Subject: Painting robot for our body lines

We build spray booths and paint lines for vehicle plants, among them bus and rail works that buy by tender. We need a floor-mounted six-axis painting robot arm, 400 a year, to spray bodies inside and out.

It must carry a 25 kg gun set, whose centre of mass lies 150 mm ahead of the mounting face and up to 100 mm off its axis. Reach from the base's turning axis to the mounting face: at least 2.8 m. The base must turn through 260°, and the gun must point up to 120° away from straight ahead. We need 120°/s on the three main axes and 300°/s on the three wrist axes, together. A path should repeat within 2 mm.

The last 800 mm must pass through an opening 280 mm square, with the gun's hoses, a 35 mm bundle, running inside the wrist. Three colours and a solvent at 10 bar are to be switched on the robot itself.

The booth is zone 1 for solvent vapour, with overspray everywhere. All electrics need IP67 and approval to IEC 60079; the robot must meet ISO 10218-1. Our cabinet outside the booth gives 400 V servo power and has room for safety equipment. Air at 6 bar is at the base.

The floor has four M20 studs on 500 by 524 mm. The gun carrier takes eight M4 screws, in rows 13 and 53 mm beside the tool axis at ±27 and ±40 mm, and two 4 mm pins 28 mm beside it at ±27 mm. Robot mass: 1,100 kg at most, for our hoists. Width when facing ahead: 1.2 m.

We take it that you have a general machine-builder's shop for metal, sheet and plastics, with the usual foundries, moulders, heat treaters and component suppliers around you.

## Design

**What hangs on the shoulder**

I start with the arm stretched forward. The reach splits into 300 mm from the base axis to the shoulder, 1,200 mm of vertical arm and 1,620 mm of forearm and wrist, whose line lies 186 mm above the elbow. I allow 125 kg for the vertical arm with its paint equipment, 55 kg for the forearm with its drives and 20 kg for the wrist.

With the arm level, 125 kg at 0.6 m and 100 kg hung on the elbow at 1.2 m make 1,910 N m at the shoulder. The forearm's overhang makes about 1,000 N m more at the elbow.

The forearm's motor could sit at the elbow. Motor and reducer weigh 26 kg, so they would add 300 N m at the shoulder, which would also have to bear the elbow's 1,000 N m. I put both drives beside the shoulder instead. The left one turns the arm. The right one turns a 100 mm crank, and a steel rod up a tunnel in the arm passes its motion to an equal crank at the elbow. The rod takes the elbow's torque back to the turret, so the shoulder drive holds only the 1,910 N m.

Each drive has a 4.5 kW motor, a 51:1 cycloidal reducer and a spur pair of 30 and 80 teeth: 136:1 in all. Fifteen N m at the motor gives about 1,700 N m at the axis after losses. That is less than the 1,910 N m at the shoulder, so the weight needs balancing. A counterweight giving 1,300 N m at half a metre would be 265 kg of iron, and the robot would pass 1,100 kg. Two nested springs in the tail of each drive housing do it instead. On the shoulder they are squeezed by 101 mm with the arm upright and by 178 mm with it level. At 103 N/mm together that is 10 to 18 kN, and on a 70 mm crank about 1,300 N m. Some 600 N m is left for the motor to hold.

The elbow rod sets a limit. The forearm moves 150° against the arm, so at both ends the crank stands 15° from the rod and its lever is only 26 mm. I hold axis 3 to a 3,000 N m peak. Its springs turn the same crank with up to 500 N m more, so the rod still takes 3,500 / 0.026 = 135 kN. Its middle is 40 by 50 mm, with an Euler load of π²EI/L² = 375 kN; the thinner ends lower that somewhat. Each 35 mm crank pin is held at both ends, by the crank's web and by a dowelled plate; its strength at 135 kN has to be worked out.

**Teeth, and the play in them**

The shoulder's peak of 4,750 N m puts 29.7 kN on the teeth at 160 mm radius. Play there is magnified: 0.04 mm on the pitch circle becomes 0.7 mm at full reach. So the pair is finish-hobbed in tempered 31CrMoV9 and nitrided, which needs no quench and leaves the teeth as cut. The reducer stands in a bush that is eccentric by 0.7 mm. Turning it 20° either way moves the pinion 0.24 mm, and sixteen M8 screws then clamp it. No dowel backs them, since the joint has to stay adjustable.

The base turns on a hollow 40:1 reducer with its own main bearings, driven through 34 and 124 teeth: 146:1. I estimate 850 kg m² with the arm stretched, so the 4,800 N m peak reaches full speed in 0.4 s.

**Hoses through a wrist that keeps turning**

A wrist with one cross hinge would kink a 35 mm bundle at 120°. I use three housings joined on two axes, each 35° off the line and 131 mm apart. They turn equally, so the bend is shared and reaches 4 × 35 = 140°. The hose liner has a 40 mm bore and at full bend lies in an arc of about 82 mm radius. Its smooth ends turn and slide in bronze bushes, so turning the gun doesn't wind it up.

The gun set weighs 245 N. At 378 mm from the first oblique joint it makes 93 N m, against 135 N m rated. The roll axis sees most with the gun bent back to 120° and its offset outward. The gun then hangs 131 sin 60° + 247 sin 120° + 100 cos 60° = 377 mm off the forearm's line and makes 93 N m. The wrist's own weight adds some 10 N m, against 105 rated. The 100 mm offset gives the last axis 25 N m against 60.

Motors in the wrist would block the bore and bring 400 V to the gun. Three 1 kW motors with 12:1 gearheads therefore sit in the elbow housing and drive through tubular shafts, 20 mm outside with 3 mm walls. Pinions of 18 teeth turn rings of 54. From there nested sleeves and bevel gears carry the bend and the twist forward. The bevel rings have to lie around an open bore, so their faces are only 8 to 11 mm wide. All are hardened or nitrided and lapped in pairs, and ground shims set the play of the pairs that drive bend and twist.

**Vapour outside, 400 V inside**

Flameproof motors would be heavier, and the boards and air valves would still need protection of their own. I pressurise the castings instead. There are three rooms: drives with turret and foot, vertical arm, and elbow housing. Each has at least one air nozzle, and an outlet with pressure and flow contacts. The cabinet reads the six contacts through intrinsically safe circuits and gives no other power until all have stayed closed for the purge time. The wrist holds no electrics.

The harness enters at the foot, rises through an 80 mm tube on axis 1 and crosses the shoulder inside the hollow main shaft. Axis 1 twists it by 417° per metre; the cables chosen bear 500°. Potted bushes part the rooms.

The colour changer is an acetal block on the arm's left plate. The solvent enters at the far end of its gallery from the outlet, so a flush runs past all three colour valves.

**Making 400 a year**

Foot, turret and drive housings are sand-cast ductile iron: stiff, and low down, where their weight doesn't load the arm's drives, though it counts toward the 1,100 kg. The large housings that swing are sand-cast A356, with walls of 8 mm in the arm and 6 mm in the forearm. These are long cored boxes full of bosses, and 400 a year doesn't carry die-casting tools of that size. Seats that must line up, such as those of the fork and the elbow, are bored in one setting. The main shafts and the gears are turned, then ground at their seats. The purged rooms' cover plates are laser-cut and sit on die-cut gaskets. Motors, reducers, bearings, seals, valves and buffers are bought.

Each drive is built and its tooth play set on the bench. The left one goes onto the turret; the right one is joined to the arm on trestles, and both are hoisted on together. Forearm, shafts and wrist follow. The wrist slides on with its ring gears' teeth in line, so that they pass through the teeth of the pinions. For service, the drive covers, elbow lid and arm plates come off without disturbing a gear, and six plugs take grease for the wrist.

**Against the brief**

- Payload 25 kg: met on rated torque by the other axes, but not yet shown at the roll axis. It has almost no reserve, 103 N m against 105, and the wrist's share is my estimate. That share has to be worked out from the parts' weights; above 12 N m, the axis needs a stronger drive. That pose and the structure are to be tested.
- Reach: met, 3.13 m.
- Base turn: met, 300°. Gun angle: met, 140°.
- Speed: met by each main axis alone, at 137°/s. Missed when arm and elbow both turn the same way at 120°/s, since the elbow's crank would need 240°/s and its motor gives 150. The elbow needs a 31:1 reducer, for 3,400 × 6 / (31 × 80/30) = 247°/s; whether it bears that speed, and the elbow two fifths less torque, has to be worked out. Met by the wrist. At 300°/s on all three wrist axes, the bend ring turns at 300 + 300 × 53/38 = 718°/s, and its motor allows 750. The single-axis speeds of 465, 350 and 535°/s can't all be used together.
- Repeatability 2 mm: to be tested.
- Opening: met, about 215 by 238 mm over grease plugs and keel.
- Hoses: room met, 40 mm bore; their life under full bend and twist is to be tested.
- Three colours and solvent: met; 10 bar is to be tested.
- Zone 1: missed as yet. The measuring board's battery stays live without purge air, so it and all it keeps live must be made intrinsically safe. How to limit its current, and what the board may store, has to be worked out; then the robot is to be tested and certified. Bare plastic outside may hold a static charge, and IEC 60079-0 allows only 100 cm² of it in zone 1 for most solvents. The colour changer's face, 174 by 152 mm, has 264 cm², and the hose box's plate is larger. Both are therefore of static-dissipative acetal, and the hose loop, its clamps and the paint hoses' conduit are static-dissipative too. Screws and clamps earth them, with the paint left off where they touch; that path is to be tested. The hose tube in the forearm and the wrist's liner are open to the booth too, and the gun's hoses rub in them. Seen from the side they have 5.4 × 83 = 448 cm² and 4.4 × 25 = 110 cm², so they must also be static-dissipative and earthed.
- IP67 and ISO 10218-1: to be tested and certified. Buffers end the travel of axes 1 to 3.
- 400 V and 6 bar air: met.
- Floor studs and gun carrier: met, with 22 mm holes in the foot and an adapter plate at the gun.
- Mass: not yet assured: about 1,090 kg, with some 10 kg of cables, hoses and oil. Iron castings a few per cent too heavy would pass 1,100 kg, so they must be made lighter by that much before release, and the first robot is to be weighed. Width: met, about 1,020 mm over the hose loop.
- 400 a year: the processes chosen suit it, with gear lapping, spring peening and the eccentric bush's coating sent out. Whether your machines have the hours for eight robots a week isn't shown and has to be worked out.

Some weak spots remain. The elbow is softest at the ends of its travel, where the lever is short. Between plain faces the reducer's clamping screws would have, by my estimate, hardly any reserve at the shoulder's peak with their lowest preload. A slip would stop at the screws but work them loose, and if they broke the arm would sink past its brake. Both faces of the bush's flange therefore have a nickel coating with diamond grit, whose grip has to be tested, and the screws' tightening must be controlled and tested. The wrist shafts wind up: at rated torque axis 4 gives by about 0.6°, or nearly 4 mm at the gun. That repeats, but path programs must allow for it. At peaks of 250 N m for bend and 100 for twist, the bevel roots would have an estimated reserve of only a quarter. A broken tooth would let the gun swing down, so the servo drives are set to a sixth less, 208 and 83 N m: 1.25 × 6/5 = 1.5. Bend and twist speed up more slowly for it.

The model that follows has neither the elbow's 31:1 reducer, nor the intrinsically safe battery circuit, nor the static-dissipative hose tube and liner, nor the lighter iron castings yet. I won't release it without them.

design.py (build123d, millimetres) builds the pieces and their assembly, and ends with product, the parts list, where each made piece names the folder of its shop programs. Its other words: bodies: what moves as one, the first standing still; joins: how the copies of a body hold; joints: a tree, each at 0 in the pose drawn; loops: pins that close a linkage; couples: gears, screws, belts and cables; springs: their two ends; cables: drawn only; order: each copy with the way it comes from, and how far; show: about six seconds of the product at work; stands: false if it is held, hung or bolted down; mounted: what a wall, door or bench holds; yearly: how many are made in a year; spec: the ratings, loads, sizes and flows of such a product; drives: what moves each axis; tools: tool points with their payload; harnesses: wires and cables with their ends, holds and runs, cut to length; tolerances: datums, sizes and fits that matter, by piece. Part 1 of 6:

FILE: design.py
"""X is the robot's right, y forward, z up."""
import functools
import math
from typing import NamedTuple

from build123d import *


ADD, CUT, KEEP = Mode.ADD, Mode.SUBTRACT, Mode.INTERSECT
XY = Plane.XY
HERE = Location()

# ---------------------------------------------------------------- standards and plane geometry
PITCH = {3: 0.5, 4: 0.7, 5: 0.8, 6: 1, 8: 1.25, 10: 1.5, 12: 1.75, 16: 2, 20: 2.5, 24: 3, 30: 2}
CLEAR = {3: 3.4, 4: 4.5, 5: 5.5, 6: 6.6, 8: 9, 10: 11, 12: 13.5, 16: 17.5}
COUNTERBORE = {4: 7.5, 5: 10, 6: 11, 8: 15, 10: 18, 12: 20, 16: 26}
CAP_HEAD = {3: 5.5, 4: 7, 5: 8.5, 6: 10, 8: 13, 10: 16, 12: 18, 16: 24}
HEX_KEY = {3: 2.5, 4: 3, 5: 4, 6: 5, 8: 6, 10: 8, 12: 10, 16: 14}
SUNK_KEY = {3: 2, 4: 2.5, 5: 3, 6: 4, 8: 5, 10: 6, 12: 8}
HEX_HEAD = {6: (10, 4), 8: (13, 5.3), 10: (16, 6.4), 16: (24, 10)}
CAP, HEX, SUNK, GRUB = "ISO4762", "ISO4017", "ISO10642", "ISO4026"
SCREW_CLASS = {CAP: " 12.9", HEX: " 8.8", SUNK: " 10.9", GRUB: ""}
FIT = 0.04  # what a pilot or a running shaft is under its bore
PRESS = 0.04  # the interference of a bearing's seat
LIGHT_PRESS, BOND = 0.02, 0.02  # the interference of a needle or small bearing, and the play of a thin ring that retaining compound holds
GASKET, SQUEEZED, PLATE_T = 2, 1.6, 4
SPOT_D, SPOT_DEPTH = 18, 2  # the cut seat of an M8 head on a cast skin
CORD, GLAND_W, GLAND_DEPTH, GLAND_AT = 3, 4, 2.35, 4.5  # O-rings and their grooves


def sin(a):
    return math.sin(math.radians(a))


def cos(a):
    return math.cos(math.radians(a))


def polar(r, a, centre=(0, 0)):
    return centre[0] + r * cos(a), centre[1] + r * sin(a)


def heading(a, b):
    return math.degrees(math.atan2(b[1] - a[1], b[0] - a[0]))


def circle_of(d, count, start=90):
    return [polar(d / 2, start + 360 * k / count) for k in range(count)]


def grid(xs, ys):
    return [(x, y) for x in xs for y in ys]


def rect(x0, x1, y0, y1, r=0):
    return [(x0, y0, r), (x1, y0, r), (x1, y1, r), (x0, y1, r)]


def around(centre, r, a0, a1):
    """Corners whose fillets run together into one arc, anticlockwise from a0 to a1."""
    count = math.ceil((a1 - a0) / 100)
    step = (a1 - a0) / count
    return [(*polar(r / cos(step / 2), a0 + step * (k + 0.5), centre), r) for k in range(count)]


def wrap(before, centre, r, after):
    """From one corner anticlockwise round a circle to the next, on its tangents."""
    a0, a1 = (heading(centre, p) + s * math.degrees(math.acos(r / math.dist(centre, p[:2]))) for p, s in ((before, 1), (after, -1)))
    return [before, *around(centre, r, a0, a0 + (a1 - a0) % 360), after]


def two_eyes(y0, y1, r, half, neck):
    """The outline of a link along Y: each eye runs into the shank within neck of its centre."""
    return [*wrap((-half, y0 + neck, 60), (0, y0), r, (half, y0 + neck, 60)), *wrap((half, y1 - neck, 60), (0, y1), r, (-half, y1 - neck, 60))]


def sector(inner, outer, a0, a1, r):
    """Part of a ring about the origin, with a radius on its four corners."""
    lead = math.degrees(math.atan2(r, outer)), math.degrees(math.atan2(r, inner))
    ends = lambda radius, angle: (*polar(math.hypot(radius, r), angle), r)
    return [ends(outer, a0 - lead[0]), *around((0, 0), outer, a0, a1), ends(outer, a1 + lead[0]), ends(inner, a1 + lead[1]), *around((0, 0), inner, a0, a1)[::-1], ends(inner, a0 - lead[1])]


def corners(points):
    """Each corner of a closed outline with the ways to its neighbours and its radius or chamfer."""
    for before, p, after in zip(points[-1:] + points[:-1], points, points[1:] + points[:1]):
        at = Vector(*p[:2])
        yield at, (Vector(*before[:2]) - at).normalized(), (Vector(*after[:2]) - at).normalized(), p[2] if len(p) > 2 else 0


def inset(points, by):
    """An anticlockwise outline moved inward."""
    out = []
    for at, back, on, r in corners(points):
        turn = on.cross(back).Z
        moved = at + (back + on) * (by / turn)
        out.append((moved.X, moved.Y, max(r - math.copysign(1, turn) * by, 3) if r else 0))
    return out


def chamfered(profile):
    """A turned profile of (diameter, z, chamfer) as (radius, z) points."""
    out = []
    for at, back, on, c in corners([(p[0] / 2, *p[1:]) for p in profile]):
        out += [at + back * c, at + on * c] if c else [at]
    return [(p.X, p.Y) for p in out]


def dowel_slot(d, dowels):
    """The second of two dowels stands in a slot that points at the first."""
    place, r = Pos(*dowels[1]) * Rot(0, 0, heading(*dowels)), (d + FIT) / 2
    return [(*tuple((place * Pos(x, y)).position)[:2], r) for x, y, _ in rect(-r - 1, r + 1, -r, r)]


def spigot(bore):
    """The turned profile of a cap's plug, with the groove of its O-ring."""
    d, floor = bore - 0.15, bore - 2 * GLAND_DEPTH
    return [(0, -2 * GLAND_AT - 1), (d, -2 * GLAND_AT - 1, 1), (d, -GLAND_AT - GLAND_W / 2), (floor, -GLAND_AT - GLAND_W / 2), (floor, GLAND_W / 2 - GLAND_AT), (d, GLAND_W / 2 - GLAND_AT), (d, 0)]


def up(z):
    return Pos(0, 0, z)


def down(z):
    """A face at z that looks along -Z; its y runs against the piece's."""
    return Pos(0, 0, z) * Rot(180, 0, 0)


def flipped(points):
    return [(x, -y) for x, y in points]


def face(origin, x_dir, z_dir):
    return Plane(origin, x_dir, z_dir).location


def on_rim(r, angle, z):
    return face((*polar(r, angle), z), (0, 0, 1), (*polar(1, angle), 0))


def mirrored(place):
    """The place of the same piece in a mirror-image assembly (X to -X)."""
    p = Plane(place)
    return face((-p.origin.X, p.origin.Y, p.origin.Z), (p.x_dir.X, -p.x_dir.Y, -p.x_dir.Z), (-p.z_dir.X, p.z_dir.Y, p.z_dir.Z))


class Screws(NamedTuple):
    """A pattern of screws: their heads bear on seat, and the thread begins grip below it."""
    standard: str
    d: int
    length: int
    seat: Location
    points: list
    grip: float
    sunk: float = 0

    def places(self, *frames):
        return [frame * self.seat * Pos(*p) for frame in frames or [HERE] for p in self.points]

    @property
    def thread_end(self):
        return self.length + 2 * PITCH[self.d]


def stud(d, length, on=HERE, points=((0, 0),)):
    """The thread of a bought part that is screwed in up to its shoulder."""
    return Screws("", d, length, on, list(points), 0)


class Spur(NamedTuple):
    module: float
    teeth: int
    z0: float
    z1: float
    backlash: float = 0.03

    @property
    def tip(self):
        return self.module * (self.teeth + 2)


class Bevel(NamedTuple):
    """Straight bevel teeth between two cone distances. The cone's angle counts from side * Z at the apex."""
    teeth: int
    cone: float
    inner: float
    outer: float
    apex: float
    side: int
    phase: float  # pitches from -X to the middle of a gap
    backlash: float = 0.015  # as lapped in pairs and shimmed

    @property
    def module(self):
        return 2 * self.outer * sin(self.cone) / self.teeth

    def point(self, distance, height):
        """Diameter and z of a point on the tooth; height is in modules above the pitch cone."""
        n = height * self.module * distance / self.outer
        return 2 * (distance * sin(self.cone) + n * cos(self.cone)), self.apex + self.side * (distance * cos(self.cone) - n * sin(self.cone))

    @property
    def toe(self):
        return self.point(self.inner, BEVEL_TIP)

    @property
    def heel(self):
        return self.point(self.outer, BEVEL_TIP)

    def flank(self):
        """(half the gap's width, height) from root to tip at the outer end, on the spherical involute."""
        pitch, base = math.radians(self.cone), math.asin(sin(self.cone) * cos(20))
        unrolled = lambda cone: math.acos(math.cos(cone) / math.cos(base)) / math.sin(base) - math.acos(math.tan(base) / math.tan(cone))
        points = []
        for height in (BEVEL_ROOT, -0.7, -0.4, -0.1, 0.2, 0.5, 0.75, BEVEL_TIP + 0.1):
            cone = pitch + math.atan2(height * self.module, self.outer)
            half = (math.pi / 2 + self.backlash / self.module) / self.teeth + unrolled(cone) - unrolled(pitch)
            x, y, z = math.sin(cone) * math.cos(half), math.sin(cone) * math.sin(half), math.cos(cone)
            scale = self.outer / (x * sin(self.cone) + z * cos(self.cone))
            points.append((y * scale, (x * cos(self.cone) - z * sin(self.cone)) * scale))
        return points

    def gaps(self):
        return [180 + (k + self.phase) * 360 / self.teeth for k in range(self.teeth)]


class Motor(NamedTuple):
    flange: int
    flange_t: int
    body: int
    length: int
    cap: int
    pilot: int
    circle: int
    screw: int
    shaft: int
    shaft_l: int
    key: int
    rotor: int


def involute(a):
    return math.tan(math.radians(a)) - math.radians(a)


def meshing(wheel, pinion, wheel_angle, toward):
    """The pinion's turn that sets its teeth in the wheel's gaps; at 0 each has a tooth on +Y."""
    return toward + 90 - (0.5 - (toward - 90 - wheel_angle) * wheel.teeth / 360) % 1 * 360 / pinion.teeth


# ---------------------------------------------------------------- axes and pose
SHOULDER_Y, SHOULDER_Z, ARM_L, FOREARM_RISE = 300, 660, 1200, 186
WRIST_L, OBLIQUE, OBLIQUE_L, FLANGE_L = 1407, 35, 80, 82
WRIST_SPAN = 2 * OBLIQUE_L * cos(OBLIQUE)
BEND_TEETH, CROWN_TEETH = 38, 53
TURN, LEAN, DIP, ROLL, BEND, TWIST = -6, 2, 29, 0, -20 * BEND_TEETH / CROWN_TEETH, 0

FOOT = Rot(0, 0, -TURN)
RIGHT = face((0, SHOULDER_Y, SHOULDER_Z), (0, 1, 0), (1, 0, 0))  # X forward, Y up, Z outward
LEFT = face((0, SHOULDER_Y, SHOULDER_Z), (0, -1, 0), (-1, 0, 0))
ARM = RIGHT * Rot(0, 0, LEAN)
ELBOW = Pos(0, ARM_L)
FORE = ARM * ELBOW * Rot(0, 0, -LEAN - DIP)
LINE = face((0, FOREARM_RISE, 0), (0, 0, 1), (1, 0, 0))  # in the forearm: X right, Y down, Z along axis 4
WRIST = FORE * LINE * up(WRIST_L)
SLANT = Rot(0, -OBLIQUE, 0)
INNER = WRIST * Rot(0, 0, ROLL)
MIDDLE_IN = INNER * SLANT * Rot(0, 0, BEND)
MIDDLE = MIDDLE_IN * SLANT.inverse()
MIDDLE_OUT = MIDDLE * down(WRIST_SPAN) * SLANT
OUTER = MIDDLE_OUT * Rot(0, 0, BEND) * SLANT.inverse()
TOOL = OUTER * Rot(0, 0, TWIST)

BIG_MOTOR = Motor(150, 14, 146, 158, 20, 130, 165, 10, 28, 40, 8, 90)
WRIST_MOTOR = Motor(80, 8, 78, 130, 15, 70, 90, 5, 14, 25, 5, 46)
MOTOR_SOCKETS = {BIG_MOTOR: [face((x, -86, 126), (1, 0, 0), (0, -1, 0)) for x in (-13, 15)],  # power and resolver
                 WRIST_MOTOR: [Pos(x, -46.5, 118) for x in (-11, 10)]}

# ---------------------------------------------------------------- foot and turret
SOLE, SOLE_H, PAD_H = rect(-320, 320, -310, 310, 55), 55, 3
DRUM_D, FOOT_H, FOOT_ROOF, FOOT_SEAT = 616, 160, 138, 165
FOOT_BOX, FOOT_REAR, FOOT_BOX_H = 190, -430, 92
ANCHORS, ANCHOR_D = grid((-250, 250), (-262, 262)), 22
TUBE_D, SLEW_PILOT = 90, 130
CONNECTOR_FACE = face((0, FOOT_REAR, 46), (1, 0, 0), (0, -1, 0))
CONNECTOR_PLATE, CONNECTOR_T = rect(-160, 160, -38, 38, 8), 4
CONNECTOR_PAD = [(-2, -12), (-2, -2), (0, 0)]  # inset and height: its rim is cast with a bevel, so facing leaves no square edge
CONNECTOR_WINDOW, POWER_CUTOUT = rect(-128, 128, -21, 21, 10), rect(-43, 43, -17.5, 17.5, 3)
POWER_AT, SIGNAL_AT, INTERLOCK_AT, AIR_AT, PURGE_AT = (-70, 0), (12, 0), (50, 0), (80, 0), (112, 0)
PURGE_BRANCHES = circle_of(9.4, 3, 180)
BASE_OUTLET, BASE_GROMMET = Pos(112, -338, FOOT_BOX_H), Pos(52, -338, FOOT_BOX_H)
FLOOR_PLATE, FLOOR_Z = rect(-160, 160, -164, 406, 20), 14  # seen from below
FLOOR_FACE = down(FLOOR_Z)
SLEW_BUFFER, SLEW_STOP_R, SLEW_STOP_Z = (70, 64, 45), 240, 210
STRIKER_HALF, SLEW_FREE = 35, 152  # a lug under the left drive meets two buffers on a block of the foot
STRIKER = rect(-SLEW_STOP_R - STRIKER_HALF, -SLEW_STOP_R + STRIKER_HALF, -STRIKER_HALF, STRIKER_HALF, 4)
SLEW_BUFFERS = [Rot(0, 0, 180 + s * SLEW_FREE) * face((SLEW_STOP_R, s * (STRIKER_HALF + SLEW_BUFFER[2]), SLEW_STOP_Z), (1, 0, 0), (0, -s, 0)) for s in (1, -1)]

TURRET_HALF, TURRET_REAR, TURRET_FRONT, TURRET_LOW, TURRET_TOP = 185, -370, 215, 255, 510
TURRET_SIDE = [(TURRET_REAR, TURRET_LOW + 3, 14), (TURRET_FRONT, TURRET_LOW + 3, 14), (TURRET_FRONT, TURRET_TOP, 70), (TURRET_REAR, TURRET_TOP, 12)]
TURRET_WALL, DECK_T, DECK_Z, LID_Z, HATCH_Z = 14, 11, 332, 560, 513
SLEW_CASE_D, SLEW_FLANGE_D = 320, 368
SLEW_WHEEL, SLEW_PINION, SLEW_RATIO = Spur(2.5, 124, 280, 305, 0.08), Spur(2.5, 34, 279, 306, 0.08), 40  # they run in 3 litres of oil under the deck
TUBE_SEAL, DECK_LOW, SLEW_BORE, TUBE_GLAND_Z = (TUBE_D, 110, 12), DECK_Z - 18, 104, 175
SLEW_MOTOR_Y = -SLEW_WHEEL.module * (SLEW_WHEEL.teeth + SLEW_PINION.teeth) / 2
SLEW_MOTOR = Pos(0, SLEW_MOTOR_Y, DECK_Z) * Rot(0, 0, -90)
SLEW_PINION_AT = Pos(0, SLEW_MOTOR_Y) * Rot(0, 0, meshing(SLEW_WHEEL, SLEW_PINION, 0, 270))
MOTOR_COVER, MOTOR_COVER_H = rect(-160, 160, -356, -112, 30), 95
TURRET_VENTS = grid((-290, -170, -50, 70), (345, 440))  # hold the casting on the mill; the spring housings close them
SLEW_KEYWAY = (8, 17.3)
TURRET_RIB, TURRET_POCKETS = [(TURRET_REAR + 1, 293), (TURRET_REAR + 1, 311), (TURRET_REAR - 4, 307, 2), (TURRET_REAR - 4, 297, 2)], grid((-170, 170), (319,))
MEASURING_BOARD, MEASURING_HOLES = (76, 196), grid((-32, 21), (-76, 76))
CELL_AT = (-24.5, -85)
CELL_HOLES = [(CELL_AT[0] + x, CELL_AT[1]) for x in (10.4, 27.4)]  # of the CR123A holder
SPACER_H, BOARD_T = 12, 1.6
MEASURING_AT = Pos(117, -230, DECK_Z + SPACER_H)

SLEW_WHEEL_BLANK = [(110, 280, 0.5), (SLEW_WHEEL.tip, 280), (SLEW_WHEEL.tip, 305), (280, 305, 1), (280, 290), (110, 290, 0.5)]
SLEW_PINION_BLANK = [(28, 279, 0.5), (SLEW_PINION.tip, 279), (SLEW_PINION.tip, 306), (56, 306), (56, 324, 1), (28, 324, 0.5)]
CABLE_TUBE = [(80, 130, 2), (TUBE_D + 0.06, 130, 1), (TUBE_D + 0.06, 157), (SLEW_BORE - 0.15, 157), *((d, z + TUBE_GLAND_Z) for d, z in spigot(SLEW_BORE)[2:-1]), (SLEW_BORE - 0.15, TUBE_GLAND_Z, 1),
              (TUBE_D, TUBE_GLAND_Z), (TUBE_D, DECK_Z + 4, 2), (80, DECK_Z + 4, 2)]
LID_BORE = 170
TURRET_LID = [*spigot(LID_BORE), (210, 0), (210, 8, 3), (0, 8)]

PLATE_SEAT = up(SQUEEZED + PLATE_T)
FLOOR_SCREWS = Screws(HEX, 6, 16, PLATE_SEAT, [*grid((-148, 148), range(-139, 400, 130)), *grid((-50, 50), (-152, 394))], SQUEEZED + PLATE_T)
SLEW_CASE_SCREWS = Screws(CAP, 12, 45, down(225), circle_of(344, 12, 15), 30)
SLEW_OUTPUT_SCREWS = Screws(CAP, 16, 55, down(FOOT_ROOF - 3), circle_of(200, 9), 30)
SLEW_WHEEL_SCREWS = Screws(CAP, 8, 20, up(290), circle_of(134, 6), 10)
MOTOR_SCREWS = Screws(CAP, 10, 25, up(BIG_MOTOR.flange_t), circle_of(BIG_MOTOR.circle, 4, 45), BIG_MOTOR.flange_t)
PINION_GRUB = Screws(GRUB, 6, 12, face((0, -26, 315), (1, 0, 0), (0, -1, 0)), [(0, 0)], -3)
TURRET_LID_SCREWS = Screws(SUNK, 6, 20, up(8), circle_of(188, 3, 30), 8)
MOTOR_COVER_SCREWS = Screws(CAP, 6, 25, up(HATCH_Z + 13), grid((-145, 145), (-341, -127)), 13, 100)
CONNECTOR_SCREWS = Screws(CAP, 6, 16, CONNECTOR_FACE * up(SQUEEZED + CONNECTOR_T), grid((-140, 0, 140), (-29, 29)), SQUEEZED + CONNECTOR_T)
SOCKET_SCREWS = Screws(CAP, 4, 8, Pos(*POWER_AT, CONNECTOR_T + 4), grid((-51.5, 51.5), (-16, 16)), 4)  # bulkhead housing of size 16B
DECK_THREADS = stud(3, 6, MEASURING_AT * up(-SPACER_H), MEASURING_HOLES)
SLEW_BUFFER_SCREWS = Screws(CAP, 8, 25, up(10), grid((-20, 20), (0,)), 10, 35)
SLEW_FILLER, SLEW_DRAIN = Screws(HEX, 10, 12, up(DECK_Z - 3), [(-110, -300)], 0), Screws(HEX, 10, 12, down(TURRET_LOW + 3), [(0, 325)], 0)
POST_THREAD, FOOT_POST, TURRET_POST = stud(8, 10), Pos(0, -294) * down(76), Pos(0, 99, DECK_Z - 3) * Rot(0, 0, 180)
EARTH_THREAD, FOOT_EARTH = stud(6, 9), Pos(-80, -305) * down(76)
EARTH_BAR, EARTH_WAYS, EARTH_PITCH, PLATE_EARTH = (92, 12, 12), 9, 7, Pos(63, 14) * down(0) * Rot(0, 0, 90)
EARTH_BAR_SCREWS = Screws(CAP, 6, 20, FOOT_EARTH * up(EARTH_BAR[2]), grid((-39, 39), (0,)), EARTH_BAR[2])
EARTH_BAR_FACE = face((0, EARTH_BAR[1] / 2, EARTH_BAR[2] / 2), (1, 0, 0), (0, 1, 0))
MAIN_CLAMP, TURRET_CLAMP, ARM_CLAMP = (30, 28), (30, 133), (24, 120)  # bore and stand-off of the harness's clamps
ROOF_PLUGS = Screws(GRUB, 10, 12, up(TURRET_TOP), grid((-115, 115), (-60, 60)), 0)  # close the lifting threads
DECK_PLUGS = ROOF_PLUGS._replace(seat=down(DECK_LOW + 4))  # close the holes for holding the casting
TURRET_PLUG = Screws(HEX, 10, 12, face((0, TURRET_REAR - 5, 368), (1, 0, 0), (0, -1, 0)), [(0, 0)], 0)

# ---------------------------------------------------------------- drives of axes 2 and 3 (the right one; the left is its mirror image)
CASE_R, CHEEK_BACK, CHEEK_FLOOR, CASE_JOINT, PARTITION, CASE_OUT, COVER_Z = 200, 187, 198, 228, 250, 265, 404
CASE_TOP = [*around((0, 0), CASE_R, -32, 106), (*polar(343, 196, polar(CASE_R, 106)), 225)]
CASE_CHIN = (*polar(347, 238, polar(CASE_R, -32)), 30)
CASE_REAR, CASE_LOW, TAIL_FRONT = CASE_TOP[-1][0], CASE_CHIN[1], -192
CHEEK = [*CASE_TOP, (CASE_REAR, -150, 12), (TAIL_FRONT + 2, -150), (TAIL_FRONT + 2, CASE_LOW, 16), CASE_CHIN]
GEAR_CASE = [*CASE_TOP, (CASE_REAR, -200, 20), (TAIL_FRONT - 8, -200, 20), (TAIL_FRONT - 8, CASE_LOW, 20), CASE_CHIN]
GEAR_ROOM = [*around((0, 0), 170, -125, 106), *inset(CHEEK, 30)[2:3], (CASE_REAR + 30, -130, 20), (*polar(16, 145, polar(170, -125)), 20)]
SKIRT_POCKET = [(-172, -250, 12), (-172, -338, 12), (-120, -338, 12), (-120, -382, 12), (-26, -382, 12), (84, -204, 12), (-88, -204, 12), (-100, -250, 12)]
SKIRT_VENTS = [(-70, -225), (45, -225), (-75, -300), (-45, -362)]  # purge passages, which also hold the casting on the mill
LOBE_AT, LOBE_R = (11, 5), 123
COVER = [*around(LOBE_AT, LOBE_R, 0, 150), (*polar(21, 240, polar(LOBE_R, 150, LOBE_AT)), 8), (-170, 92, 90), (-376, 92, 100), (-376, -296, 90), (-114, -296, 10), (-114, -430, 45), (134, -430, 45)]
PANEL = [*around(LOBE_AT, LOBE_R, 0, 180), (-112, -430, 45), (134, -430, 45)]
DOME = [(-376, -296, 90), (-96, -296, 60), (-96, 92, 125), (-376, 92, 100)]
DOME_TOP, DOME_SHOULDER_Z, DOME_Z, PANEL_Z = rect(-300, -168, -228, 34, 55), 468, 502, 424
COVER_RIM, PANEL_PAD = 16, [(-103, -421, 36), (125, -421, 36), (125, -285, 10), (-103, -285, 10)]
LOBE_RIBS, LOBE_RIB = (2, 95), [(0, CASE_OUT), (34, CASE_OUT), (32, 302), (8, 350), (0, 350)]
LOBE_BOSS, COVER_BOSS = [(0, CASE_OUT), (28, CASE_OUT), (26, 300, 3), (0, 300)], [(0, 345), (8, 345), (26, COVER_Z - 8), (26, COVER_Z - 1, 1), (0, COVER_Z - 1)]
DOME_BLEND = [(-40, CASE_OUT + 4), (-16, CASE_OUT + 18), (-7, CASE_OUT + 42), (1, COVER_Z - 12)]  # inset and height of the motor hump's flank
CHEEK_PAD, CHEEK_PAD_Z = rect(-158, -100, -85, 40, 24), 174
TAIL_END, SPRING_Y, SPRING_Z, SPRING_SEAT, TAIL_BORE = -660, -262, 285, -205, 164
TAIL = [(-385, TURRET_HALF), (-152, TURRET_HALF), (-152, 385, 40), (-385, 385, 65)]
TAIL_ROOM = rect(-350, -180, 198, 372, 50)
TAIL_POCKETS = [(rect(-370, -166, 198, 372, 50), -516, -472), (rect(-370, -180, 198, 372, 50), -428, -345)]  # core out its walls between the screws
TAIL_BORE_L, TAIL_RAMP = 118, 26  # the bore runs out into that room in a cone
TAIL_FACE = face((TAIL_END, SPRING_Y, SPRING_Z), (0, 0, 1), (-1, 0, 0))
BUFFER, SHOULDER_STOP_R, SHOULDER_FREE = (40, 52, 42), 146, (-91, 71)  # two lugs of the arm meet two buffers on the left cheek
SHOULDER_STOPS = [Rot(0, 0, -117), Rot(0, 0, 189)]  # the buffers' faces
SHOULDER_BUFFERS = [stop * face((SHOULDER_STOP_R, -s * BUFFER[2], 152), (1, 0, 0), (0, s, 0)) for stop, s in zip(SHOULDER_STOPS, (1, -1))]
DRIVE_NOZZLE = Pos(-335, -135, CASE_OUT)  # far from the cable way, through which the purge air leaves
WINDOW_AT, WINDOW_D, WINDOW_RING = (-140, -205), 56, 65  # cable way to the turret
LOBE_POST = Pos(-100, -148, CASE_OUT)
DRIVE_DOWELS, CASE_DOWELS = [(-510, -166), (-225, -368)], [(-345, 20), polar(185, 20)]
LIFT_AT = face((-80, 196, 206), (1, 0, 0), (0, 1, 0))
CONDUIT_D, CONDUIT_MOUTH = 54, Pos(-8, 0, 46) * Rot(0, -110, 0)
CONDUIT_FLANGE, CONDUIT_FLANGE_HOLES = (165, CONDUIT_D, 12), circle_of(130, 4, 45)
CONDUIT_FLANGE_AT = face((-405, -55, CONDUIT_FLANGE[0] / 2), (0, 0, 1), (-0.25, 1, 0))
BOSS_D, BOSS_Z, SHAFT_IN, SHAFT_OUT, SHAFT_BORE = 232, 130, 119, 300, 54

MAIN_WHEEL, MAIN_PINION, MAIN_RATIO, MOTOR_ANGLE = Spur(4, 80, 204, 244, 0.02), Spur(4, 30, 202, 246, 0.02), 51, 195  # finish-hobbed, then nitrided; with the mean play that the eccentric bush is set to
MOTOR_AT = polar(MAIN_WHEEL.module * (MAIN_WHEEL.teeth + MAIN_PINION.teeth) / 2, MOTOR_ANGLE)
REDUCER_PILOT, REDUCER_Z, MOTOR_Z = 148, 268, 310
# With the reducer's screws slack, a pin spanner in the rim that stands out round the reducer turns the bush 20 degrees either way, which moves the pinion 0.24 in or out; the screws then clamp its flange, both faces of which are coated with diamond grit in nickel
ECCENTRIC, BUSH_SEAT, BUSH_FLANGE_D, BUSH_TOP, BUSH_SLOT = 0.7, 160, 218, REDUCER_Z + 4, (84, 96, -35, 35)
ECCENTRIC_AT, ECCENTRIC_HOLES, BUSH_SLOTS = Pos(*MOTOR_AT) * Pos(0, ECCENTRIC), circle_of(207, 12, 0), [Rot(0, 0, 90 * k) for k in range(4)]
ECCENTRIC_BUSH = [(REDUCER_PILOT - 3, PARTITION), (BUSH_SEAT - FIT, PARTITION, 0.5), (BUSH_SEAT - FIT, REDUCER_Z), (BUSH_FLANGE_D, REDUCER_Z, 0.5), (BUSH_FLANGE_D, BUSH_TOP, 0.5), (REDUCER_PILOT - 3, BUSH_TOP)]
INNER_BEARING, INNER_BEARING_Z, INNER_SEAL = (130, 180, 32), 146, (130, 160, 12)
OUTER_BEARING, OUTER_BEARING_Z, OUTER_SEAL = (100, 140, 25), PARTITION, (100, 125, 12)
SHIM, SHIM_Z, OUTER_SEAL_Z = (141, 184, 1), 278, 282  # lies under the bearing cap and is ground to the measured gap, to preload the two bearings
BEARING_CAP = [(128, 275, 0.5), (OUTER_BEARING[1] - 3 * FIT, 275, 0.5), (OUTER_BEARING[1] - 3 * FIT, SHIM_Z + SHIM[2]), (SHIM[1], SHIM_Z + SHIM[2]), (SHIM[1], 295, 1), (OUTER_SEAL[1], 295, 0.8),
               (OUTER_SEAL[1], OUTER_SEAL_Z), (118, OUTER_SEAL_Z), (118, 279), (128, 279)]
MAIN_SHAFT = [(SHAFT_BORE, SHAFT_IN, 2), (130 + PRESS, SHAFT_IN, 1), (130 + PRESS, 178), (142, 178, 0.5), (142, 203), (180, 203, 1), (180, 217, 1), (124 - FIT, 217), (124 - FIT, 232, 1),
              (112, 232), (112, PARTITION, 0.5), (100 + PRESS, PARTITION), (100 + PRESS, SHAFT_OUT, 1), (SHAFT_BORE, SHAFT_OUT, 2)]
HUB_PILOT = INNER_BEARING[0] + PRESS + FIT
HUB_DOWELS, HUB_DOWEL, HUB_DOWEL_IN = circle_of(74, 2, 45), (12, 36), 16  # reamed through leg or crank into the shaft that is screwed to it, and driven in last
MAIN_WHEEL_BLANK = [(124, 217, 0.5), (286, 217), (286, 204, 1), (MAIN_WHEEL.tip, 204), (MAIN_WHEEL.tip, 244), (286, 244, 1), (286, 231), (124, 231, 0.5)]
MAIN_PINION_BLANK = [(40, 202, 0.5), (MAIN_PINION.tip, 202), (MAIN_PINION.tip, 246), (40, 246, 0.5)]

BELL_AT, BELL_ARM, BELL_T, LINK_Z, LINK_T, PIN_D = (20, -345), 83, 25, 325, 20, 25
BELL_ENDS, LINK_BEARING, NEEDLE_40 = [polar(BELL_ARM, 45), polar(BELL_ARM, 135)], (25, 52, 23), (40, 50, 30)
LINK_WASHER, LINK_EYE_R, LINK_HALF = (25, 35, 2), 35, 16
LINK_RELIEF = rect(-103, -15, -420, -285, 40)  # in the housing's wall, round the link's lower eye
EYE_W, EYE_SEAT, BELL_HUB, PIVOT_BOSS_D, PIVOT_DEPTH, PIVOT_PLAY = 25, 8, 85, 72, 40, 0.2
BELL_Z = SPRING_Z + EYE_W / 2
PIVOT_FACE = Pos(*BELL_AT, BELL_Z - PIVOT_PLAY)
PIVOT_PIN = [(0, -PIVOT_DEPTH), (NEEDLE_40[0], -PIVOT_DEPTH, 1), (NEEDLE_40[0], BELL_HUB + 2 * PIVOT_PLAY, 1), (0, BELL_HUB + 2 * PIVOT_PLAY)]
EYE_PIN = [(CLEAR[12], -EYE_W - 4), (32, -EYE_W - 4, 0.5), (32, -EYE_W), (PIN_D - 0.02, -EYE_W), (PIN_D - 0.02, EYE_SEAT - 0.5, 0.5), (CLEAR[12], EYE_SEAT - 0.5)]
EYE_SCREW = Screws(SUNK, 12, 50, down(-EYE_W - 4), [(0, 0)], EYE_W + 4 + EYE_SEAT)  # clamps the bearing's inner ring between the pin's head and the crank with 45 kN; the pin's end takes the shear
EYE_BALL = [(PIN_D, -EYE_W / 2), (31, -EYE_W / 2), (31, -9), (36, -3), (36, 3), (31, 9), (31, EYE_W / 2), (PIN_D, EYE_W / 2)]
DEAD_CENTRE = -8  # the shaft's turn at which its springs are longest
THROW_2, LINK_2, THROW_3, LINK_3 = 70, 314, 35, 349
PULL_ROD_D, PULL_ROD_FROM, PULL_ROD_L, EYE_L, PISTON_FROM, PISTON_T, PISTON_LAND = 20, 38, 585, 65, 590, 36, 33  # the land is still in the bore when axis 2 has squeezed its buffer by three quarters
SPRING_FREE, OUTER_SPRING, INNER_SPRING = 500, (150, 20, 11), (98, 14, 17)  # outside, wire, active coils
CRANK_2 = [(SHAFT_BORE, SHAFT_OUT), (100 + PRESS + FIT, SHAFT_OUT), (100 + PRESS + FIT, 297, 0.5), (188, 297, 1), (188, LINK_Z, 1), (SHAFT_BORE, LINK_Z, 2)]
CRANK_3 = [(0, SHAFT_OUT), (100 + PRESS + FIT, SHAFT_OUT), (100 + PRESS + FIT, 297, 0.5), (124, 297, 1), (124, LINK_Z, 1), (0, LINK_Z)]
PISTON_NOSE, PISTON_FLOOR, NUT_H, THIN_NUT_H = -20, 8, 18, 10  # the piston is clamped between two nuts
PISTON = [(PULL_ROD_D + 0.1, PISTON_NOSE, 2), (66, PISTON_NOSE, 2), (66, 0), (156, 0, 1), (156, PISTON_LAND - 15), (TAIL_BORE - 0.4, PISTON_LAND - 3), (TAIL_BORE - 0.4, PISTON_T, 1),
          (142, PISTON_T, 1), (142, 20), (50, 20, 1), (50, PISTON_FLOOR), (PULL_ROD_D + 0.1, PISTON_FLOOR)]
END_CAP = [*spigot(TAIL_BORE), (194, 0), (194, 5, 0.5), (0, 5)]
CAP_RING = [(160, 5, 0.5), (194, 5, 0.5), (194, 15, 3), (160, 15, 3)]

RIM_POINTS = [*(polar(185, a) for a in (-99, -55, -25, 5, 35, 65, 95)), (-140, 152), (-230, 126), (-312, 72), (-364, -20), (-369, -120)]
RIM_SCREWS = Screws(CAP, 10, 55, down(TURRET_HALF + 5), flipped(RIM_POINTS), 38, 5)
MOUNT_SCREWS = Screws(CAP, 12, 180, up(349.5), [(-420, -166), (-600, -166), *grid((-150, -300, -450, -600), (-368,))], 164.5, 37.5)
MOUNT_NOTCHES = [rect(x - 11, x + 11, y - 11, y + 26, 10) for x, y in MOUNT_SCREWS.points[:2]]  # the upper seats are open to the side
WHEEL_SCREWS = Screws(CAP, 10, 25, up(231), circle_of(156, 18), 14)  # their grip alone carries the torque
TORQUE_SCREWS, TORQUE_DOWELS = [polar(39, a) for a in (27, 69, 111, 153, 207, 333, 249, 291)], circle_of(78, 2, 0)  # of the balancer crank
TORQUE_DOWEL, TORQUE_DOWEL_IN = (10, 40), 16  # reamed through the crank into the shaft that it is screwed to
# The reducer's spigot alone centres the pinion. Nine screws grip with 2370 N m against a peak of 1780, and one dowel, shut in by a blind radial slot, backs them
PINION_DOWEL_AT, *PINION_HOLES = circle_of(78, 10, 0)
PINION_DOWEL, PINION_DOWEL_IN, PINION_SLOT_DEPTH = (12, 36), 16, 21
PINION_SLOT = dowel_slot(PINION_DOWEL[0], [(0, 0), PINION_DOWEL_AT])
PINION_SCREWS = Screws(CAP, 10, 50, down(213), PINION_HOLES, 33, 11)
REDUCER_SCREWS = Screws(CAP, 8, 25, up(REDUCER_Z + 14), [polar(90, 90 * k + s) for k in range(4) for s in (-15, -5, 5, 15)], 14)  # four through each slot of the bush; their grip carries the torque and the tooth force
CRANK_SCREWS = Screws(CAP, 10, 30, up(LINK_Z - 11), TORQUE_SCREWS, 14, 11)
SHORT_CRANK_SCREWS = CRANK_SCREWS._replace(points=TORQUE_SCREWS[:6])  # on axis 3 the link's pin stands in place of two
HUB_SCREWS = Screws(CAP, 12, 45, down(SHAFT_IN - 22), circle_of(102, 12), 22, 22)
BEARING_CAP_SCREWS = Screws(CAP, 8, 25, up(286.5), circle_of(164, 8, 22.5), 8.5, 8.5)
LEG_T, LEG_RING = 21, (74, 130, 6)
LEG_SCREWS = Screws(CAP, 12, 45, down(SHAFT_IN - LEG_T - LEG_RING[2]), HUB_SCREWS.points, LEG_T + LEG_RING[2])
CAP_SCREWS = Screws(CAP, 6, 20, up(9), circle_of(177, 4, 45), 9, 6)
CAP_PLUG = Screws(HEX, 8, 8, up(5), [(0, 66)], 0)
COVER_SCREWS = Screws(CAP, 6, 20, up(COVER_Z + 10), [(-341, 57), (-344, -264), (126, -265), (126, -75), (11, 120), (11, -422), (-106, -350)], 10, 70)
PIVOT_SCREW = Screws(HEX, 16, 25, up(PIVOT_PIN[-1][1] + 5), [(0, 0)], 5)
LIFT_THREAD, LINK_FACE = stud(12, 16, LIFT_AT), up(LINK_Z - BELL_Z)
BELL_PINS = [(Pos(*BELL_ENDS[0]), BELL_T), (LINK_FACE * Pos(*BELL_ENDS[1]) * down(0), LINK_Z - BELL_Z)]  # their faces, and the metal behind each
OIL_PLUGS = Screws(HEX, 10, 12, down(CHEEK_BACK), flipped([(-237, -26), (70, 132), (70, -132)]), 0)
DRIVE_DRAIN = Screws(HEX, 10, 12, face((-114, -374, 385), (0, 1, 0), (-1, 0, 0)), [(0, 0)], 0)
DRESS_THREAD, CHEEK_BOSS, PAD_THREAD_AT = stud(8, 8), on_rim(CASE_R + 4, -30, 212), Pos(-132, 10) * down(CHEEK_PAD_Z)  # spare threads for the hose holders

# ---------------------------------------------------------------- vertical arm (X forward, Y up the arm, Z to the right)
BOX = Rot(0, 0, 9)  # the box section slants against the line of the pivots
BOX_REAR, BOX_FRONT, BOX_HALF, BOX_TOP, ARM_WALL = -60, 275, 165, 1025, 8
NECK_REAR, NECK_FRONT, NECK_LOW, NECK_HALF = -98, 135, 115, 128
NECK_LEDGE, NECK_THREADS = rect(NECK_REAR + 10, NECK_FRONT - 10, 168, 222, 6), [face((NECK_REAR, 182, z), (0, 1, 0), (-1, 0, 0)) for z in (-105, 105)]
BOX_SIDE = [(BOX_REAR, 215), (170, 205), (BOX_FRONT - 12, 235, 20), (BOX_FRONT, 285), (BOX_FRONT, BOX_TOP), (BOX_REAR, BOX_TOP - 8)]
BOX_FACE = [(-NECK_HALF, 195), (NECK_HALF, 195), (BOX_HALF, 270), (BOX_HALF, BOX_TOP), (-135, BOX_TOP), (-BOX_HALF, 1005), (-BOX_HALF, 270)]
BOX_SECTION = rect(BOX_REAR, BOX_FRONT, -BOX_HALF, BOX_HALF, 14)
PAD = 2  # the faces for plates and covers stand this far off the cast skin
FRONT_FACE = BOX * face((BOX_FRONT + PAD, 0, 0), (0, 0, -1), (1, 0, 0))
REAR_FACE = BOX * face((BOX_REAR - PAD, 0, 0), (0, 0, 1), (-1, 0, 0))
LEFT_FACE = BOX * face((0, 0, -BOX_HALF - PAD), (-1, 0, 0), (0, 0, -1))
RIGHT_FACE = BOX * up(BOX_HALF + PAD)
FRONT_PLATE, REAR_PLATE, GREY_COVER = rect(-157, 157, 290, 740, 24), rect(14, 140, 414, 700, 8), rect(-25, 200, 820, 980, 16)
SIDE_PLATE = rect(-240, 20, 280, 1000, 20)
SIDE_WINDOWS = [rect(-215, -5, 325, 716, 20), rect(-215, -5, 744, 965, 20)]
REAR_WINDOW, SIDE_BOX_PAD = rect(42, 112, 442, 672, 12), rect(-150, -118, 455, 818, 8)
REAR_PAD_T, EARTH_PAD = 12, rect(18, 38, 420, 506, 8)  # the rear wall's pads are thin, so that they freeze with it, and are deep only at the threads
GREY_COVER_H = 64
LAMP_WINDOW = rect(30, 52, 453, 543, 3)
WARNING_PLATE, RATING_PLATE, SIGN_T, RIVET_D = rect(-80, 54, 560, 670, 2), rect(-80, 14, 368, 546, 2), 1, 3
WARNING_RIVETS, RATING_RIVETS = ([p[:2] for p in inset(plate, 5)] for plate in (WARNING_PLATE, RATING_PLATE))
LEG_R, HOOD_R, HOOD_IN, HOOD_OUT, HOOD_GAP = 145, 152, 24, 128, 4
LEG_FACE_D, FORK_R, FORK_IN, FORK_BEARING, FORK_BEARING_Z = BOSS_D + 12, 139, 94, (140, 190, 30), 98  # the right leg stands inside the hood, on the lower crank's hub
NECK_ROOM = [(60, -104), (215, -104), (330, -158), (1500, -158), (1500, 158), (380, 158), (215, 100), (60, 100)]  # the legs' thickness runs out into the box's walls
LUGS = [Rot(0, 0, -free) * stop for stop, free in zip(SHOULDER_STOPS, SHOULDER_FREE)]
LUG, LUG_OUT, ROOF_T = [(122, 0, 3), (172, 0, 3), (172, 18, 8), (116, 84, 6), (99, 72, 6), (116, 40, 40)], -166, 17
DRUM_R, DRUM_IN, DRUM_OUT, DRUM_HOLE_D = 160, 58, 158, 70
DRUM_BORE, DRUM_BORED = 285, 50  # bored so deep, where the rod's eye sweeps
DRUM_NECK = [(-150, 960), (130, 960), (130, 1130), (-118, 1130), (-118, 1050)]
POST_IN, POST_OUT, POST_R = -64, -94, 50
ELBOW_BEARING, ELBOW_BEARING_Z, ELBOW_RACE_D, ELBOW_FLANGE_D, DRUM_FLOOR = (90, 222, 32), 56, 180, 264, 77
EAR_FACE, EAR_BOSS_D, EAR_BORE, PILOT_L = ELBOW_BEARING_Z - 2, 168, 78, 4
STOP = ELBOW * Rot(0, 0, 211)  # X runs outward along the face of the rear buffer
BRACKET, BRACKET_IN, BRACKET_OUT = rect(163, 205, BUFFER[2], 74, 2), 82, 146
REAR_BUFFER = STOP * face((185, BUFFER[2], 114), (1, 0, 0), (0, -1, 0))
FRONT_BUFFER = BOX * face((243, 945, 0), (0, 1, 0), (1, 0, 0))
BUSH_D, BUSH_BORE, ELBOW_BUSH_BORE, GROMMET_D = 40, 24, 21, 20
LEG_BUSH, ARM_EARTH = up(LEG_T - SHAFT_IN), REAR_FACE * Pos(28, 495) * down(-19)
ARM_NOZZLE, NOZZLE_BRANCH = REAR_FACE * Pos(28, 460) * down(-19) * Rot(0, 0, 180), face((14, 0, 16), (0, 1, 0), (1, 0, 0))
SHOULDER_BUSH = face((0, NECK_LOW, -25), (1, 0, 0), (0, -1, 0))
ARM_BUSH = BOX * face((180, BOX_TOP + 4, -28), (1, 0, 0), (0, 1, 0))
ELBOW_BUSH = face((0, 118, -28), (1, 0, 0), (0, -1, 0))

# The cranks are as long as drum and hood allow. At the ends of the range their lever is 26 mm, and axis 3's peak torque puts 116 kN in the rod; each pin is held at both ends, by the web and by a plate
CRANK_R, CRANK_LEAD, ROD_LOW_Z, ROD_HIGH_Z, ROD_BEARING, ROD_RING_W = 100, -5, 60, 128, (35, 55, 25), 20  # cranks
ROD_W, ROD_T, ROD_EYE_R, ROD_EYE_T, ROD_SWING = 40, 50, 39.5, 26, 1.5
ROD_STEPS = ((36, 350), (ROD_EYE_T, 200))  # thickness, and how far from each eye it reaches
ROD_SHOULDER_D, SNAP_RING, SNAP_GROOVE_W = 50, (51.7, 56.3, 1.5), 1.6  # each bearing stands between a shoulder and a snap ring
LOW_WEB_Z, HIGH_WEB_Z, LOW_WEB_R, HIGH_WEB_R = FORK_IN - 2, 90, 80, 86
CRANK_PIN_D, CRANK_PIN_BORE, CRANK_BOSS_D, BALL_FACE = ROD_BEARING[0] - 0.01, ROD_BEARING[0] - PRESS, 42, ROD_BEARING[2] / 2
LAND_Z, LAND_R, LAND_ARC, CRANK_PLATE_T = 16, 103, (38, 160), 12  # the plate lies on a raised land, on the side that the rod never sweeps; z counts outward from the middle of the ball

CRANK_PIN = [(0, -30.5), (CRANK_PIN_D, -30.5, 1), (CRANK_PIN_D, BALL_FACE), (40, BALL_FACE), (40, LAND_Z - 0.2), (CRANK_PIN_D - 0.01, LAND_Z - 0.2), (CRANK_PIN_D - 0.01, LAND_Z + CRANK_PLATE_T, 1), (0, LAND_Z + CRANK_PLATE_T)]
CRANK_NOSE_R = 36
CRANK_FLANK = math.degrees(math.acos((LAND_R - CRANK_NOSE_R) / CRANK_R))
CRANK_BACK = [*around((0, 0), LAND_R, CRANK_FLANK, LAND_ARC[1]), (*polar(21, LAND_ARC[1] + 90, polar(LAND_R, LAND_ARC[1])), 8)]
CRANK_PLATE = [*wrap(CRANK_BACK[-1], (CRANK_R, 0), CRANK_NOSE_R, CRANK_BACK[0])[1:-1], *CRANK_BACK]
CRANK_DOWELS, CRANK_DOWEL = [polar(86.5, a) for a in (60, 154)], (16, 32)
ROD_SPAN = math.hypot(ARM_L, ROD_HIGH_Z - ROD_LOW_Z)
ROD_SLANT = math.degrees(math.atan2(ROD_HIGH_Z - ROD_LOW_Z, ARM_L))
CRANK_PIN_AT = polar(CRANK_R, CRANK_LEAD)
ROD_EYES, ROD_OUTLINE = [(0, 0), (0, ROD_SPAN)], two_eyes(0, ROD_SPAN, ROD_EYE_R, ROD_W / 2, 70)
EAR_DOWEL_AT, EAR_DOWEL, EAR_DOWEL_Z = polar(72, CRANK_LEAD + 102), (16, 70), 36  # stands in the bearing's ring
EAR_SLOT = dowel_slot(EAR_DOWEL[0], [(0, 0), EAR_DOWEL_AT])  # in crank and ear: their pilots centre them, and the dowel takes only the torque
LOW_CRANK = RIGHT * Rot(0, 0, -DIP)
ROD = ARM * Pos(*polar(CRANK_R, CRANK_LEAD - DIP - LEAN), ROD_LOW_Z) * Rot(ROD_SLANT, 0, 0)
LOW_SIDE, HIGH_SIDE, ON_PIN = Rot(0, 0, CRANK_LEAD) * down(ROD_LOW_Z), Rot(0, 0, CRANK_LEAD) * up(ROD_HIGH_Z), Pos(CRANK_R, 0)  # X along the crank, Z toward its plate
TUNNEL, TUNNEL_WALL = (-20, 123), 8  # keeps the rod out of the purged room
TUNNEL_FLOOR = [(100, HOOD_IN - 3), (1000, DRUM_FLOOR - 1), (1140, DRUM_FLOOR - 1)]
TUNNEL_MOUTH = [(TUNNEL[1] - 4, 1096), (TUNNEL[1] + 16, 1168), (TUNNEL[1] - 4, 1168)]  # flares for the rod's eye
DRUM_POCKET = [(-104, 985), (TUNNEL[0] - TUNNEL_WALL, 985), (TUNNEL[0] - TUNNEL_WALL, 1044, 8), (-76, 1056, 14)]  # cores out the root of the drum

SIDE_BOX = [(-330, 560, 10), (-262, 455, 10), (-162, 455, 10), (-162, 818, 10), (-330, 818, 10)]
SIDE_BOX_H, HOSE_D, HOSE_PITCH, CLAMP_H = 124, 72, 14, 32
BOX_PLATE, BOX_PLATE_T = [(-330, 554, 5), (-347, 543, 4), (-294, 461, 4), (-274, 474, 5), (-262, 455, 10), (-169, 455, 4), (-169, 818, 4), (-192, 818, 8), (-192, 856, 4), (-280, 856, 4), (-280, 818, 8), (-330, 818, 10)], 5
BOX_PLATE_WINDOW = rect(-290, -200, 570, 620, 20)  # for the gun's hoses
TOP_CLAMP = REAR_FACE * face((-236, 818, 62), (1, 0, 0), (0, 1, 0))
LOW_CLAMP = REAR_FACE * face((-296, 507.5, 62), (-68, 105, 0), (-105, -68, 0))
HOSE_WAY = [(-237, 880), (-262, 935), (-325, 957), (-395, 925), (-440, 850), (-470, 750), (-482, 650), (-475, 560), (-445, 492), (-395, 463), (-347, 475)]
CHANGER, CHANGER_T = rect(-219, -45, 792, 944, 4), 36
CHANGER_MIDDLE, PORT_PITCH = -132, 31
CHANGER_OUT, *CHANGER_PORTS = (CHANGER_MIDDLE + k * PORT_PITCH for k in range(-2, 3))  # outlet, three colours, and at the far end the solvent, which so flushes the whole gallery
PLATE_FACE = LEFT_FACE * up(SQUEEZED + PLATE_T)
CHANGER_TOP = face((0, 944, CHANGER_T / 2), (1, 0, 0), (0, 1, 0))
CHANGER_LOW = face((0, 792, CHANGER_T / 2), (1, 0, 0), (0, -1, 0))
PAINT_WAY, PAINT_GALLERY, VALVE_ROOM, PAINT_OUTLET = 8.5, 36, 42, CHANGER_LOW * Pos(CHANGER_OUT, 0)
PAINT_PORTS, VALVE_PORTS = ([end * Pos(x, 0) for x in CHANGER_PORTS] for end in (CHANGER_TOP, CHANGER_LOW))
CHANGER_ENDS = [face((x, 792 + PAINT_GALLERY, CHANGER_T / 2), (0, 0, -s), (s, 0, 0)) for x, s in ((CHANGER[0][0], -1), (CHANGER[1][0], 1))]
VALVE_PITCH, GALLERY = 48, face((0, 0, -32), (0, 1, 0), (1, 0, 0))
VALVES, REGULATOR_AT = [(-185 + k * VALVE_PITCH, 460) for k in range(4)], (-180, 635)
ELBOW_MOUTH, REGULATOR_PORTS = Pos(0, -22, 26) * Rot(90, 0, 0), up(24) * Rot(90, 0, 0)
PROCESS_BOARD, PROCESS_HOLES = (90, 140), grid((-40, 40), (-65, 65))
PROCESS_MIDDLE = (41, 498)
PROCESS_AT = FRONT_FACE * Pos(*PROCESS_MIDDLE, SQUEEZED - SPACER_H) * Rot(0, 180, 0)
EXHAUST_D, EXHAUST = 20, face((105, GREY_COVER[0][1], 22), (1, 0, 0), (0, -1, 0))  # lets the purge air out of the sensor cover
ARM_OUTLET, ARM_GROMMET = RIGHT_FACE * Pos(92, 900), RIGHT_FACE * Pos(32, 900)

FRONT_SCREWS = Screws(HEX, 6, 16, PLATE_SEAT, [*grid((-145, 145), (329, 453, 577, 701)), *grid((-75, 75), (302, 728))], SQUEEZED + PLATE_T)
SIDE_SCREWS = Screws(HEX, 6, 16, PLATE_SEAT, [*grid((-228, 8), (305, 412, 520, 625, 730, 852, 975)), *grid((-170, -110, -50), (294,)), (-110, 730), (-110, 986)], SQUEEZED + PLATE_T)
REAR_SCREWS = Screws(HEX, 6, 16, PLATE_SEAT, grid((29, 125), (430, 557, 684)), SQUEEZED + PLATE_T)
GREY_SCREWS = Screws(CAP, 6, 60, up(50), grid((-5, 180), (900,)), 50, 20)
DRUM_SCREWS = Screws(SUNK, 6, 16, up(PLATE_T), [polar(151, -25 + 46 * k) for k in range(6)], PLATE_T)
HOOD_STRAP, STRAP_T = rect(-36, 36, -13, 13, 3), 3
HOOD_FRONT_SCREWS = Screws(HEX, 10, 25, face((NECK_FRONT + 10 + STRAP_T, 132, 78), (0, 0, 1), (1, 0, 0)), grid((-18, 18), (0,)), 10 + STRAP_T)
HOOD_REAR_SCREWS = HOOD_FRONT_SCREWS._replace(length=30, seat=face((NECK_REAR - 10 - STRAP_T, 132, 78), (0, 0, 1), (-1, 0, 0)))
HOOD_THREADS = [screws._replace(length=screws.length + 2) for screws in (HOOD_FRONT_SCREWS, HOOD_REAR_SCREWS)]
BRACKET_SCREWS = Screws(HEX, 10, 60, STOP * face((205, 58, 114), (0, 0, 1), (1, 0, 0)), grid((-18, 18), (0,)), 42)
SPARE_STOP_SCREWS = Screws(HEX, 10, 10, face((134, 1040, 100), (0, 0, 1), (1, 0, 0)), grid((-18, 18), (0,)), 0)
SKIN_SCREWS, DRUM_THREAD_AT = Screws(CAP, 5, 8, up(-PAD), [*grid((27, 121), (793,)), *grid((74,), (762, 824))], 0), ELBOW * on_rim(DRUM_R, 180, 107)  # spare threads for process equipment
BUFFER_SCREW = Screws(CAP, 8, 25, up(10), [(0, 0)], 10, 32)
ELBOW_RING_SCREWS = Screws(CAP, 6, 20, up(DRUM_FLOOR + 4.5), circle_of(244, 24), 4.5, 6.5)
EAR_SCREWS = Screws(CAP, 10, 60, up(95), [polar(58, CRANK_LEAD + 37 + 26 * k) for k in range(12)], 95 - EAR_FACE, 18)
CRANK_PLATE_SCREWS = Screws(SUNK, 10, 30, up(LAND_Z + CRANK_PLATE_T), [polar(86.5, a) for a in (42, 79, 107, 135)], CRANK_PLATE_T)
PULLER_THREAD = stud(8, 8, up(LAND_Z + CRANK_PLATE_T))
SIDE_BOX_SCREWS = Screws(HEX, 8, 20, up(8), grid((-134,), (480, 600, 790)), 8)
SIDE_BOX_PLUG, PLUG_BOSS_T = Screws(HEX, 8, 8, up(SIDE_BOX_H - SPOT_DEPTH), [(-252, 637)], 0), 8
BOX_PLATE_SCREWS = Screws(CAP, 4, 12, down(-BOX_PLATE_T), flipped([(-320, 808), (-320, 564), (-177, 465), (-177, 808)]), BOX_PLATE_T)
CLAMP_SCREWS = Screws(CAP, 5, 30, up(24), circle_of(100, 4, 45), 24, 8)
PINCH_SCREW = Screws(CAP, 5, 25, face((12, 47, CLAMP_H / 2), (0, 1, 0), (1, 0, 0)), [(0, 0)], 13, 35)
CHANGER_SCREWS = Screws(CAP, 6, 20, down(-PLATE_T), flipped(grid((CHANGER_MIDDLE - 1.5 * PORT_PITCH, CHANGER_MIDDLE + 1.5 * PORT_PITCH), (812, 924))), PLATE_T)
VALVE_SCREWS = Screws(CAP, 5, 12, up(0), grid((0,), (-28, 28)), PLATE_T)
REGULATOR_SCREWS = Screws(CAP, 4, 12, Pos(*REGULATOR_AT, 8), VALVE_SCREWS.points, 8)
SWITCH_THREAD, PORT_THREAD, CARTRIDGE_THREAD = stud(24, 12), stud(10, 20), stud(12, 24)
GALLERY_PLUG = Screws(GRUB, 10, 16, HERE, [(0, 0)], 0)
SPACER_THREADS = stud(3, 4, PLATE_SEAT * Pos(*PROCESS_MIDDLE), PROCESS_HOLES)
BOARD_SCREW = Screws(CAP, 3, 6, up(BOARD_T), [(0, 0)], BOARD_T)

# ---------------------------------------------------------------- elbow housing and forearm (X along the forearm, Y up, Z to the right)
HOUSING_HALF, HOUSING_FRONT, HOUSING_TOP, HOUSING_WALL = 125, 308, 288, 7
HOUSING_FLANGE_T = 20  # the forearm's screws are tapped through it and go in with sealant
LID_FACE = face((-154, 180, 0), (cos(29), sin(29), 0), (-sin(29), cos(29), 0))
HOUSING_SIDE = [(-120, 118), (80, 118, 14), (80, 67), (HOUSING_FRONT, 60), (HOUSING_FRONT, HOUSING_TOP), (-214, HOUSING_TOP)]
HOUSING_SECTION = [(-HOUSING_HALF, -102, 62), (HOUSING_HALF, -102, 62), (HOUSING_HALF, 132, 18), (-HOUSING_HALF, 132, 18)]  # across axis 4
LEFT_EAR = [*wrap((-130, 136), (0, 0), 58, (106, 69, 10)), (106, 136)]
RIGHT_EAR = wrap((-126, 130), (0, 0), 86, (108, 130))
LEFT_EAR_IN, RIGHT_EAR_IN, RIGHT_EAR_OUT = -97, 31, 53
EAR_ROOT = [(119, LEFT_EAR_IN - 1), (119, LEFT_EAR_IN + 10), (118, LEFT_EAR_IN + 10), (118, LEFT_EAR_IN, 9), (108.5, LEFT_EAR_IN), (108.5, LEFT_EAR_IN - 1)]
LID, LID_H = [(0, -HOUSING_HALF, 22), (222, -HOUSING_HALF, 105), (222, HOUSING_HALF, 105), (0, HOUSING_HALF, 22)], 42
LID_NOTCH, LID_NOTCH_Z = rect(-12, 7, -22, 22, 5.5), 11  # for prying the lid off its gasket
EAR_BEARING, EAR_BEARING_Z = (35, 62, 20), -121
ELBOW_PIN = [(0, -124), (43, -124, 0.5), (43, EAR_BEARING_Z), (35, EAR_BEARING_Z), (35, POST_OUT), (32.04, POST_OUT), (32.04, POST_IN, 1), (0, POST_IN)]
ELBOW_CAP = [(0, -130), (92, -130, 1.5), (92, -HOUSING_HALF - 1), (62 - FIT, -HOUSING_HALF - 1), (62 - FIT, EAR_BEARING_Z, 0.5), (54, EAR_BEARING_Z), (54, -126), (0, -126)]
MOTOR_PLATE_T, TUBE_FLANGE_T, TUBE_WALL, KEEL = 12, 14, 6, 134
TUBE_START, TUBE_END = HOUSING_FRONT + MOTOR_PLATE_T, WRIST_L - 116
TUBE_ROWS = [(TUBE_START + 4, 98, 72, 131, 2.7), (760, 95, 68, 131, 2.7), (1120, 96, 68, 128, 2.7), (TUBE_END - 10, 103, 103, 103, 2)]  # along, half width, above and below axis 4, fullness
PORT, PORT_D = face((-62, -89, 405), (1, 0, -57 / 235), (-57, -110, -235)), 96
PORT_NOSE, PORT_WEB_Z, PORT_PIN_HOLE = (76, -24, 10), -6, (52, -14)
TUBE_SEAM = [(-73.5, 344), (-60, 344), (-60, 1120), (-69.5, 1120), (-70.5, 720), (-73.5, 400)]  # what the mould's parting leaves along the top
TUBE_BOSS, TUBE_FLARE = face((0, -86, 348), (1, 0, 0), (0, -sin(25), cos(25))), rect(-103, 103, -77, 128, 82)
RING_GEAR = {4: Spur(2, 54, -134, -120), 5: Spur(2, 54, -150, -136), 6: Spur(2, 54, -176, -162)}
WRIST_PINION = {axis: gear._replace(teeth=18) for axis, gear in RING_GEAR.items()}
TOOTH_LEAD = 1  # with the rings' teeth in line, the wrist slides through the pinions
SHAFT_ANGLE, SHAFT_R = {4: 0, 5: 180, 6: 90}, 72
